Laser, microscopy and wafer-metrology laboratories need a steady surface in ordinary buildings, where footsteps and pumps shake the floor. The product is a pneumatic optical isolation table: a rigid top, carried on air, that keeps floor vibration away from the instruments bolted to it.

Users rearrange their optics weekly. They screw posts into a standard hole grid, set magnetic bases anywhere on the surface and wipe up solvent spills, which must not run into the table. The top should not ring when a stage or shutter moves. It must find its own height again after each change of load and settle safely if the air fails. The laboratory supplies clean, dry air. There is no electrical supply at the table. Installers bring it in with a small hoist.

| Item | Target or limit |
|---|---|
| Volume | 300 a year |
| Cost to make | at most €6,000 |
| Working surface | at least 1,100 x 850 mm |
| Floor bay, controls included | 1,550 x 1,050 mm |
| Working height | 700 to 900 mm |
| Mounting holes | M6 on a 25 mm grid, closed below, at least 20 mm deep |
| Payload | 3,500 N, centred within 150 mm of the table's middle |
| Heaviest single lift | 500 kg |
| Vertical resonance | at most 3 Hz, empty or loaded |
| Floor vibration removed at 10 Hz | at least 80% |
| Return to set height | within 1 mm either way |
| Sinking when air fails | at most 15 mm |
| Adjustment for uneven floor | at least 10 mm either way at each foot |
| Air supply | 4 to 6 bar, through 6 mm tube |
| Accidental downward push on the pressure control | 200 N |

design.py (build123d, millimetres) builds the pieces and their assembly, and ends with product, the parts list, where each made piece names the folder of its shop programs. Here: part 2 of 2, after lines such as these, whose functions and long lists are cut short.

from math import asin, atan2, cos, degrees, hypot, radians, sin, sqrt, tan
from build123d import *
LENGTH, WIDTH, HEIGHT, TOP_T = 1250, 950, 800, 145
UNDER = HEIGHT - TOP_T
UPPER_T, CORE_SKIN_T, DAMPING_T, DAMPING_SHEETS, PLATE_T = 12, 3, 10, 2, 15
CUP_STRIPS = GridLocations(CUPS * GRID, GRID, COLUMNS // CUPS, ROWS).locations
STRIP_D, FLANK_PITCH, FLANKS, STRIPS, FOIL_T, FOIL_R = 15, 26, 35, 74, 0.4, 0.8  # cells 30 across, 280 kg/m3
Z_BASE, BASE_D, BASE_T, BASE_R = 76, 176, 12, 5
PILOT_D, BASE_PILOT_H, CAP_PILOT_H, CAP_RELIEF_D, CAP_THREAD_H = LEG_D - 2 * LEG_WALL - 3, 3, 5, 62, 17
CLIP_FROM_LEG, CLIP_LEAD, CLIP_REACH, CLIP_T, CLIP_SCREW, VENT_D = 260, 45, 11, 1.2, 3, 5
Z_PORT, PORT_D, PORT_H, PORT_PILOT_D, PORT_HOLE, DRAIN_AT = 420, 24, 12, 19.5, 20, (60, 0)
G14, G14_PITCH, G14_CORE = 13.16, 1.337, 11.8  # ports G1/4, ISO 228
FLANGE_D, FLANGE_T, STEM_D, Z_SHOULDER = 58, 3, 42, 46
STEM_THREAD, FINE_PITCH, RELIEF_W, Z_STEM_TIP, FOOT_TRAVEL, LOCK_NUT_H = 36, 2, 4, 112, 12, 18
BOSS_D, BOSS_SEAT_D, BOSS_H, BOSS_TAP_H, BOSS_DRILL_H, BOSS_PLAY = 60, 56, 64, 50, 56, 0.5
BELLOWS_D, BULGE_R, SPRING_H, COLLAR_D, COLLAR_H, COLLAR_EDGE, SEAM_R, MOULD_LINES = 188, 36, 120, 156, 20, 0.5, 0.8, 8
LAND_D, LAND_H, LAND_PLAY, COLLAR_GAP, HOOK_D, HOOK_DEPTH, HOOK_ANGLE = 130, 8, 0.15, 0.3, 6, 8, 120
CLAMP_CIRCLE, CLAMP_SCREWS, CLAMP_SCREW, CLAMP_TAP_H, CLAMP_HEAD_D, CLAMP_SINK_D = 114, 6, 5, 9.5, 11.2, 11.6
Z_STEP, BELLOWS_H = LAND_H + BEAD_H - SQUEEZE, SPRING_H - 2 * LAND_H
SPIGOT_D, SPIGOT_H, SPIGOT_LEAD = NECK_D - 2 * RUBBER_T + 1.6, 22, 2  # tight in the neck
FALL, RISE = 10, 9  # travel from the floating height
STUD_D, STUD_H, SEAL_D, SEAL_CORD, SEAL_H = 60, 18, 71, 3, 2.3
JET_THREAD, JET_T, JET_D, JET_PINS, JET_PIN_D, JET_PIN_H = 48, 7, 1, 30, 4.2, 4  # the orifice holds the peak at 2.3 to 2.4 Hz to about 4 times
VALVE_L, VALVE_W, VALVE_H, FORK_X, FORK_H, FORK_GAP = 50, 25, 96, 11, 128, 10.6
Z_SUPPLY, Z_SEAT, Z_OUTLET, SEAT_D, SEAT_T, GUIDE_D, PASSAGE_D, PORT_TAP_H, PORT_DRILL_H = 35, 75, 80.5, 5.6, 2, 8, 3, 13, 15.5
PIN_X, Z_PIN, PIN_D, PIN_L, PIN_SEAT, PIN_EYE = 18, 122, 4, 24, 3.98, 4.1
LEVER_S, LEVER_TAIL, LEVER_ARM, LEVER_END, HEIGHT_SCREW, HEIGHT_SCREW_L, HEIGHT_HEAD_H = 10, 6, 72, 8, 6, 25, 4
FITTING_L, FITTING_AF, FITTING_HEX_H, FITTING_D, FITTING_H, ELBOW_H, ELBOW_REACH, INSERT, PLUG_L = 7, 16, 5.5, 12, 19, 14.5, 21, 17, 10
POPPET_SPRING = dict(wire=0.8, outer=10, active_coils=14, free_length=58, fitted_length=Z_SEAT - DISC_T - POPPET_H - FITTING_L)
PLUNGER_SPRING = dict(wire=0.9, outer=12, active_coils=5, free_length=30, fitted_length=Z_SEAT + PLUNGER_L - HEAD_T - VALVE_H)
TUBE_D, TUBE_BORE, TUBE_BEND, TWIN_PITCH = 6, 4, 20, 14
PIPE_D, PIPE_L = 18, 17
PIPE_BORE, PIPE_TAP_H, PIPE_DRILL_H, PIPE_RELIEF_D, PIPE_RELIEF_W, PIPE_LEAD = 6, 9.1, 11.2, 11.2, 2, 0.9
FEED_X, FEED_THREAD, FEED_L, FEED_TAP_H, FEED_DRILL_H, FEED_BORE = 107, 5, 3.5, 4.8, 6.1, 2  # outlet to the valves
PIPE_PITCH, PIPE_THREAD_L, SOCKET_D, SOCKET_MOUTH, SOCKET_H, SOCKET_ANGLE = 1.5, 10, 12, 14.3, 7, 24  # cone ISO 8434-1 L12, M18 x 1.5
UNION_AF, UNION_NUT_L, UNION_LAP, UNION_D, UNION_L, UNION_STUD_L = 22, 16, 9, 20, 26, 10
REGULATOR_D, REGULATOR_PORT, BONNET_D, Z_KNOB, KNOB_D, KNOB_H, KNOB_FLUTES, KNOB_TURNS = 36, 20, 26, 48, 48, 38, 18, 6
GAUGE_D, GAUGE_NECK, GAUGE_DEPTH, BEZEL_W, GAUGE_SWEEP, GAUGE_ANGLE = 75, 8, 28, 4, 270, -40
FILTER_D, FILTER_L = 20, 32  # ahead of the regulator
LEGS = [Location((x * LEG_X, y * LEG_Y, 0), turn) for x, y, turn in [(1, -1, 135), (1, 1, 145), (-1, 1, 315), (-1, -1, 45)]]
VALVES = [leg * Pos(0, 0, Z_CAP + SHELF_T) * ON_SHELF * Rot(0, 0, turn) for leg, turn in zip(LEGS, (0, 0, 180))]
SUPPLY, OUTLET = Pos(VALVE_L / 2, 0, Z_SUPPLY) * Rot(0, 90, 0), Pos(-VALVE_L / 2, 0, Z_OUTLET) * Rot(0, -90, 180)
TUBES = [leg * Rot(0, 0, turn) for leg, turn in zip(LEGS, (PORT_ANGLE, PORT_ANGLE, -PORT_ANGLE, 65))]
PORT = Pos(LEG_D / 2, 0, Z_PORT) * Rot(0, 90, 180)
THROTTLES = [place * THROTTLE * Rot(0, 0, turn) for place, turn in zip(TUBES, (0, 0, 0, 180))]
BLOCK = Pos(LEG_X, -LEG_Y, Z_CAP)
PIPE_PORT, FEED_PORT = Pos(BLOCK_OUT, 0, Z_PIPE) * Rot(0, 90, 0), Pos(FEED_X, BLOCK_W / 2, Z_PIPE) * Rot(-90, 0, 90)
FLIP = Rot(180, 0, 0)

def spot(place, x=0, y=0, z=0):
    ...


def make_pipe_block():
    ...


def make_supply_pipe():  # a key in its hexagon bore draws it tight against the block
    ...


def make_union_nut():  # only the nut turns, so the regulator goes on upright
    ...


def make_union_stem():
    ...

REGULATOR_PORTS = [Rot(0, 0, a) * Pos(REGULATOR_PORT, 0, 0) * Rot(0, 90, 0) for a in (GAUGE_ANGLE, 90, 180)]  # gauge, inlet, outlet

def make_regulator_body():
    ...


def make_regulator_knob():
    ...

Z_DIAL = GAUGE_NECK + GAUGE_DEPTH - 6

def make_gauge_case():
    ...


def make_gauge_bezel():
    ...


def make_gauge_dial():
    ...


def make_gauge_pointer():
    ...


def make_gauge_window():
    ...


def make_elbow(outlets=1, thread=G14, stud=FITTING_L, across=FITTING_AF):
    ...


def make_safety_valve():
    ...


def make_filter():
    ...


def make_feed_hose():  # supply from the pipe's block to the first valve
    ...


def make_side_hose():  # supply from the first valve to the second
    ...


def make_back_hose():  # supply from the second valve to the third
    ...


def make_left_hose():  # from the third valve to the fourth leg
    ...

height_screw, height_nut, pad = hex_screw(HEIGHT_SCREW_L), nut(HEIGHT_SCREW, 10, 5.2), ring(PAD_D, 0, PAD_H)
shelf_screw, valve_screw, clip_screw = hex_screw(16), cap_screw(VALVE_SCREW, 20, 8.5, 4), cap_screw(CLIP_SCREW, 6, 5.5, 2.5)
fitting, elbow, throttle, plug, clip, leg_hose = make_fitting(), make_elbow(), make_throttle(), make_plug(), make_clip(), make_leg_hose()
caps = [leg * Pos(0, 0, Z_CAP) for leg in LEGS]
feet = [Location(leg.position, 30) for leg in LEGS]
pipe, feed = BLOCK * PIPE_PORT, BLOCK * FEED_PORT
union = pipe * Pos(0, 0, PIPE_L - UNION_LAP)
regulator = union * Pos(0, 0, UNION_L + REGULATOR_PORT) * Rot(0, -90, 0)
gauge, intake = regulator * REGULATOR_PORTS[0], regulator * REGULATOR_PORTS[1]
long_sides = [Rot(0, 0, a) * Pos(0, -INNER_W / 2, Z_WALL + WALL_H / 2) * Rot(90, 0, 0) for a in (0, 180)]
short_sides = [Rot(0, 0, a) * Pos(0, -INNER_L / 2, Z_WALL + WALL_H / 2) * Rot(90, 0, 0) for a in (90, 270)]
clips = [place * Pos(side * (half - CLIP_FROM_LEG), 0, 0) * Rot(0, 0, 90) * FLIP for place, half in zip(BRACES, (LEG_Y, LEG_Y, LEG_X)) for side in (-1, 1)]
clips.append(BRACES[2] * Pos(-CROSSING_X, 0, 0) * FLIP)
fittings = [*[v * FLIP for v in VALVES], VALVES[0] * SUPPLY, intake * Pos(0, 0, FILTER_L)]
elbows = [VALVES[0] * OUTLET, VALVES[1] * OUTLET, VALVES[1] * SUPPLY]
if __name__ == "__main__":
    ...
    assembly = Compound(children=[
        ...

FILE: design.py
        *[v * Pos(PIN_X - LEVER_ARM, 0, Z_PIN + LEVER_S / 2) * height_nut for v in VALVES],  # Height nut
        *[place * fitting for place in fittings],  # Fitting
        *[place * elbow for place in elbows],  # Elbow
        VALVES[2] * OUTLET * make_elbow(2),  # Twin elbow-1
        feed * make_elbow(1, FEED_THREAD, FEED_L, 10),  # Feed elbow-1
        *[place * throttle for place in THROTTLES],  # Throttle
        *[leg * Pos(*DRAIN_AT, Z_BASE) * FLIP * plug for leg in LEGS],  # Plug
        *[place * leg_hose for place in TUBES[:3]],  # Leg hose
        make_feed_hose(),  # Feed hose-1
        make_side_hose(),  # Side hose-1
        make_back_hose(),  # Back hose-1
        make_left_hose(),  # Left hose-1
        *[place * clip for place in clips],  # Clip
        *[place * Pos(CLIP_REACH, 0, 2 * CLIP_T) * clip_screw for place in clips],  # Clip screw
        VALVES[2] * SUPPLY * make_safety_valve(),  # Safety valve-1
        intake * make_filter(),  # Filter-1
        BLOCK * make_pipe_block(),  # Pipe block-1
        pipe * make_supply_pipe(),  # Supply pipe-1
        union * make_union_nut(),  # Union nut-1
        union * make_union_stem(),  # Union stem-1
        regulator * make_regulator_body(),  # Regulator body-1
        regulator * Pos(0, 0, Z_KNOB) * make_regulator_knob(),  # Regulator knob-1
        gauge * make_gauge_case(),  # Gauge case-1
        gauge * make_gauge_bezel(),  # Gauge bezel-1
        gauge * make_gauge_dial(),  # Gauge dial-1
        gauge * make_gauge_pointer(),  # Gauge pointer-1
        gauge * Pos(0, 0, Z_DIAL + 4) * make_gauge_window(),  # Gauge window-1
    ])

    def made(name, material, finish, **more):
        return {name: {"folder": name.lower().replace(" ", "_"), "material": material, "finish": finish, **more}}

    def bought(name, what, material, finish, grams, *threads, **more):
        return {name: {"bought": what, "material": material, "finish": finish, "grams": grams, "threads": list(threads), **more}}

    def thread(male, d, pitch, start, end, place=Pos()):
        return {"male": male, "d": d, "pitch": pitch, "from": spot(place, z=start), "to": spot(place, z=end)}

    def g14(male, start, end, place=Pos()):
        return thread(male, G14, G14_PITCH, start, end, place)

    def copies(name, last, first=1):
        return [f"{name}-{k}" for k in range(first, last + 1)]

    def own(k, *names):
        return [f"{name}-{k}" for name in names]

    def put(names, way, travel, **more):
        return {"put": names, "from": way, "travel": travel, **more}

    def way(place, x=0, y=0, z=1):
        return spot(place, x, y, z) - place.position

    UP, DOWN, BLACK, STEEL, ALUMINIUM = [0, 0, 1], [0, 0, -1], "#202022 paint", "mild steel S235", "aluminium 6061-T6"
    REGULATOR, GAUGE = "relieving air regulator G1/4, rear inlet, side outlet, G1/4 gauge port, 0.5 to 8 bar", "back-entry pressure gauge 75, 0 to 10 bar, G1/4"
    UNION, HOSE = "swivel union ISO 8434-1 L12, nut M18 x 1.5 to male G1/4, 26 long", "polyurethane air tube 6 x 4, 10 bar"
    four, three = range(1, 5), range(1, 4)
    layers = ["Core skin-1", *copies("Damping sheet", DAMPING_SHEETS), "Inner plate-1", f"Damping sheet-{DAMPING_SHEETS + 1}", "Bottom skin-1"]
    strips, cups = copies("Core strip", STRIPS), copies("Cup strip", len(CUP_STRIPS))
    sides = [(f"{kind} liner-{k}", f"{kind} wall-{k}", place) for kind, places in [("Short", short_sides), ("Long", long_sides)] for k, place in enumerate(places, 1)]
    top = [*layers, *strips, *cups, "Upper plate-1", "Top skin-1", *copies("Edge bar", 2), *copies("Edge damper", 2), *[name for side in sides for name in side[:2]]]
    hose_ends = {**{f"Leg hose-{k}": own(k, "Elbow", "Throttle") for k in (1, 2)}, "Leg hose-3": ["Twin elbow-1", "Throttle-3"], "Feed hose-1": ["Feed elbow-1", "Fitting-4"],
                 "Side hose-1": ["Fitting-1", "Fitting-2", "Clip-1", "Clip-2", "Clip-7"], "Left hose-1": ["Twin elbow-1", "Throttle-4", "Clip-3", "Clip-4"],
                 "Back hose-1": ["Elbow-3", "Fitting-3", "Clip-5", "Clip-6"]}
    inlet = spot(fittings[4], z=FITTING_H - 3)
    lever_range = [-degrees(atan2(FALL + RISE + 1, LEVER_ARM)), 12]

    product = {
        "name": "Pneumatic optical isolation table",
        "yearly": 300,
        "pieces": {
            **made("Top skin", "stainless steel 430", "stainless steel"),
            **made("Cup strip", "PBT-GF30", "black plastic"),
            **made("Upper plate", STEEL, "steel"),
            **made("Inner plate", STEEL, "steel"),
            **made("Core strip", "galvanised steel DX51D", "zinc steel"),
            **made("Core skin", "galvanised steel DX51D", "zinc steel"),
            **made("Damping sheet", "rubber NBR", "black rubber"),
            **made("Edge bar", STEEL, "steel"),
            **made("Edge damper", "rubber NBR", "black rubber"),
            **made("Bottom skin", STEEL, BLACK),
            **made("Long liner", "MDF", "MDF"),
            **made("Short liner", "MDF", "MDF"),
            **made("Long wall", "steel DC01", BLACK),
            **made("Short wall", "steel DC01", BLACK),
            **made("Leg tube", STEEL, BLACK),
            **made("Leg cap", STEEL, BLACK, threads=[thread(False, STUD_D, FINE_PITCH, -SEAL_H, -CAP_THREAD_H)]),
            **made("Leg base", STEEL, BLACK),
            **made("Port boss", STEEL, BLACK),
            **made("Pipe block", STEEL, BLACK, threads=[g14(False, 0, -PIPE_TAP_H, PIPE_PORT)]),
            **made("Foot boss", STEEL, BLACK, threads=[thread(False, STEM_THREAD, FINE_PITCH, 0, BOSS_TAP_H)]),
            **made("Long brace", STEEL, BLACK),
            **made("Short brace", STEEL, BLACK),
            **made("Foot disc", STEEL, BLACK),
            **made("Foot stem", "stainless steel 303", "stainless steel", threads=[thread(True, STEM_THREAD, FINE_PITCH, Z_SHOULDER + RELIEF_W, Z_STEM_TIP)]),
            **made("Collar", "stainless steel 304", "polished stainless steel"),
            **made("Bead plate", ALUMINIUM, "aluminium", threads=[thread(True, STUD_D, FINE_PITCH, -RELIEF_W, -STUD_H), thread(False, JET_THREAD, FINE_PITCH, -STUD_H, JET_T - STUD_H + 2 * FINE_PITCH)]),
            **made("Load plate", ALUMINIUM, "black anodised"),
            **made("Bumper", "rubber NR", "black rubber"),
            **made("Stop sleeve", "free-cutting steel 11SMnPb30", "zinc steel"),
            **made("Orifice", "brass C360", "brass", threads=[thread(True, JET_THREAD, FINE_PITCH, 0, -JET_T)]),
            **made("Valve shelf", "structural steel S355", BLACK),
            **made("Valve body", ALUMINIUM, "black anodised"),
            **made("Valve lever", ALUMINIUM, "black anodised"),
            **made("Plunger", "brass C360", "brass"),
            **made("Poppet", "brass C360", "brass"),
            **made("Seat disc", "rubber NBR", "black rubber"),
            **made("Poppet spring", "stainless steel 304", "stainless steel"),
            **made("Plunger spring", "stainless steel 304", "stainless steel"),
            **made("Supply pipe", "stainless steel 17-4PH", "stainless steel", threads=[g14(True, -PIPE_RELIEF_W, -FITTING_L), thread(True, PIPE_D, PIPE_PITCH, PIPE_L - PIPE_THREAD_L, PIPE_L)]),  # aged, over 500 MPa proof stress
            "Lock nut": {"bought": "ISO4035 M36x2"},  # in this fine pitch it is sold as DIN 439 B
            "Cap seal": {"bought": "ORING 65x3", "material": "rubber NBR"},
            "Plunger seal": {"bought": "ORING 5.5x1.5", "material": "rubber NBR"},
            "Stop screw": {"bought": "ISO4762 M10x65"},
            "Lower screw": {"bought": "ISO10642 M5x16"},
            "Upper screw": {"bought": "ISO10642 M5x50"},
            "Shelf screw": {"bought": "ISO4017 M6x16"},
            "Valve screw": {"bought": "ISO4762 M5x20"},
            "Clip screw": {"bought": "ISO4762 M3x6"},
            "Height screw": {"bought": "ISO4017 M6x25"},
            "Height nut": {"bought": "ISO4032 M6"},
            "Lever pin": {"bought": "ISO2338 4x24"},
            **bought("Circlip", "shaft circlip DIN 471 20 x 1.2, groove 19 x 1.3", "spring steel", "blackened steel", 1.3),
            **bought("Bellows", "single-convolution air spring bellows 188 x 104 for clamp rings, two plies of nylon cord, steel cable beads, 8 bar, burst 24 bar", "rubber CR", "black rubber", 440),
            **bought("Height pad", "self-adhesive pad 10 x 6, microcellular polyurethane foam", "foam", "black rubber", 0.2),
            **bought("Clip", "nylon P-clip 6 mm, 10 wide, M3, black", "PA6", "black plastic", 0.7, flexible=True),
            **bought("Fitting", "push-in pneumatic fitting G1/4, 6 mm tube, straight, 10 bar", "brass", "nickel", 22, g14(True, 0, -FITTING_L)),
            **bought("Elbow", "push-in elbow G1/4, 6 mm tube, swivelling, 10 bar", "brass", "black plastic", 21, g14(True, 0, -FITTING_L)),
            **bought("Twin elbow", "push-in double banjo elbow G1/4, two 6 mm tubes, swivelling, 10 bar", "brass", "black plastic", 36, g14(True, 0, -FITTING_L)),
            **bought("Feed elbow", "push-in banjo elbow M5, 6 mm tube, hexagon 10, swivelling, 10 bar", "brass", "black plastic", 7, thread(True, FEED_THREAD, 0.8, 0, -FEED_L)),
            **bought("Safety valve", "safety valve for air G1/4, sealed at 6 bar, 2000 l/min", "brass", "brass", 45, g14(True, 0, -FITTING_L)),
            **bought("Filter", "in-line air filter G1/4 male to female, sintered element 5 micron, 10 bar", "aluminium", "black anodised", 25,
                     g14(True, 0, -FITTING_L), g14(False, FILTER_L, FILTER_L - PORT_TAP_H)),
            **bought("Throttle", "push-in elbow with needle valve and lock nut G1/4, 6 mm tube, throttles both ways, 10 bar", "brass", "black plastic", 32, g14(True, 0, -FITTING_L)),
            **bought("Plug", "taper screw plug DIN906 R1/4, steel, hexagon socket 7", STEEL, "blackened steel", 8, g14(True, 0, -PLUG_L)),
            **{name: piece for hose, metres in [("Leg", 0.16), ("Feed", 0.26), ("Side", 1.52), ("Back", 1.7), ("Left", 1.25)]
               for name, piece in bought(f"{hose} hose", f"{HOSE}, {metres} m", "TPU", "black plastic", 19 * metres, tube=TUBE_D, flexible=True).items()},
            **bought("Union nut", UNION, "stainless steel 316", "stainless steel", 26, thread(False, PIPE_D, PIPE_PITCH, 0, PIPE_THREAD_L)),
            **bought("Union stem", UNION, "stainless steel 316", "stainless steel", 36, g14(True, UNION_L, UNION_L + UNION_STUD_L)),
            **bought("Regulator body", REGULATOR, "zinc", "chrome", 210, *[g14(False, 0, -PORT_TAP_H, port) for port in REGULATOR_PORTS]),
            **bought("Regulator knob", REGULATOR, "acetal (POM)", "black plastic", 30),
            **bought("Gauge case", GAUGE, "brass", "black paint", 120, g14(True, 0, -UNION_STUD_L)),
            **bought("Gauge bezel", GAUGE, "stainless steel 304", "chrome", 15),
            **bought("Gauge dial", GAUGE, "aluminium", "white paint", 5),
            **bought("Gauge pointer", GAUGE, "aluminium", "black paint", 0.4),
            **bought("Gauge window", GAUGE, "PC", "clear", 6),
        },
        "bodies": {
            "frame": copies("Leg tube", 4),
            "top": [*top, *copies("Load plate", 4), *copies("Collar", 8, 5), *copies("Upper screw", 4 * CLAMP_SCREWS), *copies("Stop sleeve", 4), *copies("Stop screw", 4)],
            **{f"lever {k}": own(k, "Valve lever", "Height screw", "Height nut", "Height pad") for k in three},
            **{f"plunger {k}": own(k, "Plunger", "Plunger seal") for k in three},
            **{f"poppet {k}": own(k, "Poppet", "Seat disc") for k in three},
            **{f"foot {k}": own(k, "Foot stem", "Circlip") for k in four},
            **{f"disc {k}": own(k, "Foot disc") for k in four},
            **{f"nut {k}": own(k, "Lock nut") for k in four},
            "knob": ["Regulator knob-1"],
            "pointer": ["Gauge pointer-1"],
        },
        "joins": [
            *[[*own(k, a, b), "weld"] for k in four for a, b in [("Foot boss", "Leg base"), ("Leg base", "Leg tube"), ("Leg cap", "Leg tube"), ("Port boss", "Leg tube")]],  # MIG, airtight
            ["Pipe block-1", "Leg cap-1", "weld"],
            *[[name, f"Leg tube-{k}", "weld"] for name, ends in [("Short brace-1", (1, 2)), ("Short brace-2", (3, 4)), ("Long brace-1", (2, 3)), ("Long brace-2", (4, 1))] for k in ends],
            *[[a, b, "glue"] for a, b in [*zip(layers, layers[1:]), *zip(strips, strips[1:])]],  # epoxy
            *[[strip, plate, "glue"] for strip in strips for plate in ("Core skin-1", "Upper plate-1")],
            *[[strip, plate, "glue"] for strip in cups for plate in ("Top skin-1", "Upper plate-1")],
            *[[a, b, "glue"] for k in (1, 2) for a, b in [("Damping sheet-1", f"Edge bar-{k}"), own(k, "Edge bar", "Edge damper"), (f"Edge damper-{k}", "Upper plate-1")]],
            *[[liner, other, "glue"] for liner, wall, _ in sides for other in (wall, "Bottom skin-1", "Top skin-1")],
            *[["Bottom skin-1", plate, "rests"] for plate in copies("Load plate", 4)],
            *[[*own(k, "Bumper", "Bead plate"), "glue"] for k in four],
            *[[*own(k, "Bead plate", "Bellows"), "press"] for k in four],  # the upper neck is held the same way, but moves with the top
            *[[*own(k, "Height pad", "Height screw"), "glue"] for k in three],
            *[[*own(k, "Circlip", "Foot stem"), "snap"] for k in four],
            ["Gauge bezel-1", "Gauge case-1", "crimp"],
            ["Gauge window-1", "Gauge bezel-1", "press"],
            *[[*own(k, "Seat disc", "Poppet"), "glue"] for k in three],
            *[[*own(k, "Lever pin", "Valve body"), "press"] for k in three],
            # A push-in fitting grips its hose by a collet and seals it by a ring. Pipe threads take sealant; springs, stop screws and orifices take thread locker
            *[[hose, holder, "clamp" if "Clip" in holder else "press"] for hose, holders in hose_ends.items() for holder in holders],
        ],
        "joints": [
            # The top also tilts, and sways 5 each way on the rubber
            {"name": "float", "type": "slide", "on": "frame", "moves": "top", "at": [0, 0, UNDER], "axis": UP, "range": [-FALL, RISE], "holds_by": "load"},
            *[joint for k, v in enumerate(VALVES, 1) for joint in [
                {"name": f"lever {k}", "type": "hinge", "on": "frame", "moves": f"lever {k}", "at": spot(v, PIN_X, 0, Z_PIN), "axis": way(v, 0, 1, 0), "range": lever_range},
                {"name": f"plunger {k}", "type": "slide", "on": "frame", "moves": f"plunger {k}", "at": spot(v, z=VALVE_H), "axis": UP, "range": [-5.2, 3.8]},
                {"name": f"poppet {k}", "type": "slide", "on": "frame", "moves": f"poppet {k}", "at": spot(v, z=Z_SEAT), "axis": UP, "range": [-5.2, 0]}]],
            # The disc stays on the floor and the leg rises. When a foot is screwed out, its nut follows up the stem; 24 beyond the range the foot comes off
            *[joint for k, foot in enumerate(feet, 1) for joint in [
                {"name": f"foot {k}", "type": "screw", "on": "frame", "moves": f"foot {k}", "at": foot.position, "axis": UP, "pitch": FINE_PITCH,
                 "range": [-360 * FOOT_TRAVEL / FINE_PITCH, 360 * FOOT_TRAVEL / FINE_PITCH], "after": {f"nut {k}": -360 * FOOT_TRAVEL / FINE_PITCH}, "holds_by": own(k, "Lock nut", "Foot boss")},
                {"name": f"disc {k}", "type": "hinge", "on": f"foot {k}", "moves": f"disc {k}", "at": foot.position, "axis": UP},
                {"name": f"nut {k}", "type": "screw", "on": f"foot {k}", "moves": f"nut {k}", "at": foot.position, "axis": UP, "pitch": FINE_PITCH, "range": [-360 * FOOT_TRAVEL / FINE_PITCH, 0]}]],
            {"name": "knob", "type": "hinge", "on": "frame", "moves": "knob", "at": regulator.position, "axis": DOWN, "range": [0, 360 * KNOB_TURNS], "holds_by": ["Regulator knob-1", "Regulator body-1"]},
            {"name": "pointer", "type": "hinge", "on": "frame", "moves": "pointer", "at": gauge.position, "axis": way(gauge, z=-1), "range": [0, GAUGE_SWEEP], "holds_by": "load"},
        ],
        "stops": [
            {"joint": "float", "at": -FALL, "between": ["Load plate-1", "Bumper-1"]},
            {"joint": "float", "at": RISE, "between": ["Stop sleeve-1", "Bead plate-1"]},
        ],
        "followers": [follower for k in three for follower in [
            {"joint": f"lever {k}", "between": [f"Height pad-{k}", "Bottom skin-1"], "toward": 1},
            {"joint": f"plunger {k}", "between": own(k, "Plunger", "Valve lever"), "toward": 1},
            {"joint": f"poppet {k}", "between": own(k, "Seat disc", "Plunger"), "toward": 1}]],
        "springs": [
            *[{"copy": f"Bellows-{k}", "from": ["frame", spot(cap, z=LAND_H)], "to": ["top", spot(cap, z=LAND_H + BELLOWS_H)]} for k, cap in enumerate(caps, 1)],
            *[{"copy": f"Plunger spring-{k}", "from": ["frame", spot(v, z=VALVE_H)], "to": [f"plunger {k}", spot(v, z=VALVE_H + PLUNGER_SPRING["fitted_length"])]} for k, v in enumerate(VALVES, 1)],
            *[{"copy": f"Poppet spring-{k}", "from": ["frame", spot(v, z=FITTING_L)], "to": [f"poppet {k}", spot(v, z=FITTING_L + POPPET_SPRING["fitted_length"])]} for k, v in enumerate(VALVES, 1)],
        ],
        "order": [
            *[step for k in four for step in [
                {"group": f"leg {k}", "steps": [{"put": own(k, "Leg base")}, put(own(k, "Foot boss"), UP, 30), put(own(k, "Leg tube"), UP, 80), put(own(k, "Leg cap"), UP, 20)]},
                put([f"@leg {k}"], UP, 500), put(own(k, "Port boss"), way(TUBES[k - 1] * PORT), 15)]],
            put(["Pipe block-1"], UP, 20),
            put([*copies("Short brace", 2), *copies("Long brace", 2)], DOWN, 150),
            put(copies("Plug", 4), DOWN, 30),
            *[step for k in four for step in [
                {"group": f"foot {k}", "steps": [{"put": own(k, "Foot stem")}, put(own(k, "Foot disc"), DOWN, 30), put(own(k, "Circlip"), DOWN, 15), put(own(k, "Lock nut"), UP, 60)]},
                put([f"@foot {k}"], DOWN, 50)]],
            put(copies("Cap seal", 4), UP, 20),
            *[step for k in four for step in [
                {"group": f"plate {k}", "steps": [{"put": own(k, "Bead plate")}, put(own(k, "Bumper"), UP, 20)]},
                {"group": f"spring {k}", "steps": [
                    {"put": own(k, "Bellows")}, put([f"Collar-{k}"], DOWN, 30), put([f"Collar-{k + 4}"], UP, 30),  # each bead is folded to pass through its collar
                    put([f"@plate {k}"], DOWN, 100), put(copies("Lower screw", CLAMP_SCREWS * k, CLAMP_SCREWS * (k - 1) + 1), DOWN, 20),
                    put(own(k, "Load plate"), UP, 30), put(copies("Upper screw", CLAMP_SCREWS * k, CLAMP_SCREWS * (k - 1) + 1), UP, 55),
                    put(own(k, "Stop sleeve"), DOWN, 130), put(own(k, "Stop screw"), DOWN, 150), put(own(k, "Orifice"), DOWN, 15)]},
                put([f"@spring {k}"], UP, 30)]],
            *[put(own(k, "Valve shelf"), way(leg, 1, 0, 0), 40) for k, leg in zip(three, LEGS)],
            put(copies("Shelf screw", 6), UP, 17),
            *[step for k, v in enumerate(VALVES, 1) for step in [
                {"group": f"poppet {k}", "steps": [{"put": own(k, "Poppet")}, put(own(k, "Seat disc"), UP, 10)]},
                {"group": f"plunger {k}", "steps": [{"put": own(k, "Plunger")}, put(own(k, "Plunger spring"), DOWN, 40), put(own(k, "Plunger seal"), DOWN, 20)]},
                {"group": f"sensor {k}", "steps": [{"put": own(k, "Height screw")}, put(own(k, "Height pad"), UP, 10), put(own(k, "Height nut"), DOWN, 25)]},
                {"group": f"valve {k}", "steps": [
                    {"put": own(k, "Valve body")}, put([f"@poppet {k}"], DOWN, 80), put(own(k, "Poppet spring"), DOWN, 60), put(own(k, "Fitting"), DOWN, 15),
                    put([f"@plunger {k}"], UP, 55), put(own(k, "Valve lever"), UP, 20), put(own(k, "Lever pin"), way(v, 0, 1, 0), 30),
                    put([f"@sensor {k}"], UP, 20)]},
                put([f"@valve {k}"], UP, 30),
                put(copies("Valve screw", 2 * k, 2 * k - 1), DOWN, 25)]],
            *[put([f"Elbow-{k}"], way(place), 12) for k, place in enumerate(elbows, 1)],
            put(["Twin elbow-1"], way(VALVES[2] * OUTLET), 12),
            put(["Fitting-4"], way(fittings[3]), 12),
            put(["Safety valve-1"], way(VALVES[2] * SUPPLY), 12),
            *[put([f"Throttle-{k}"], way(place), 12) for k, place in enumerate(THROTTLES, 1)],
            put(["Feed elbow-1"], way(feed), 10),
            put(["Supply pipe-1"], way(pipe), 15),
            {"group": "regulator", "steps": [
                {"put": ["Regulator body-1", "Regulator knob-1"]}, put(["Union stem-1", "Union nut-1"], way(pipe, z=-1), 15),
                put(own(1, "Gauge case", "Gauge bezel", "Gauge dial", "Gauge pointer", "Gauge window"), way(gauge), 15),
                put(["Filter-1"], way(intake), 12), put(["Fitting-5"], way(intake), 12)]},
            put(["@regulator"], way(pipe), 15),
            put(copies("Clip", len(clips)), DOWN, 15),
            {"put": list(hose_ends), "in_place": "threaded"},
            put(copies("Clip screw", len(clips)), DOWN, 15),
            {"group": "top", "steps": [
                {"put": ["Top skin-1"]}, put(cups, DOWN, 20), put(["Upper plate-1"], DOWN, 20),
                put(strips[::2], DOWN, 70), put(strips[1::2], DOWN, 70), put(copies("Edge damper", 2), DOWN, 70), put(copies("Edge bar", 2), DOWN, 30),
                *[put([name], DOWN, 20) for name in layers[:-1]],
                *[put([name], way(place), 30) for liner, wall, place in sides for name in (liner, wall)],
                put(["Bottom skin-1"], DOWN, 20)]},
            put(["@top"], UP, 30),
        ],
        "show": [
            {"move": {"float": -FALL}, "seconds": 0.8},
            {"move": {"knob": 240 * KNOB_TURNS, "pointer": GAUGE_SWEEP / 2}, "seconds": 1.5},
            {"move": {"float": RISE}, "seconds": 1.5},
            {"move": {"float": -5}, "seconds": 0.8},
            {"move": {"float": 2}, "seconds": 0.7},
            {"move": {"float": 0}, "seconds": 0.7},
        ],
        "carries": [{"on": ["Top skin-1"], "newtons": 3500}],
        "spec": {
            "size": [None, WIDTH, HEIGHT],
            "bar": 6,
            "loads": [{"on": "Top skin-1", "newtons": 3500, "way": DOWN, "at": [0, 0, HEIGHT]}, {"on": "Regulator body-1", "newtons": 200, "way": DOWN, "at": regulator.position},
                      *[{"in": name, "bar": 6} for name in own(1, "Leg tube", "Bellows", "Valve body")]],
            "flows": [{"of": "air", "bar": 6, "in": inlet, "out": spot(cap, SPIGOT_D, 0, SPRING_H / 2), "open": {"float": -FALL / 2}, "shut": {"float": 0}} for cap in caps],
            "mates": [["Top skin-1", "table holes M6"], ["Regulator body-1", "G1/4"]],
        },
    }
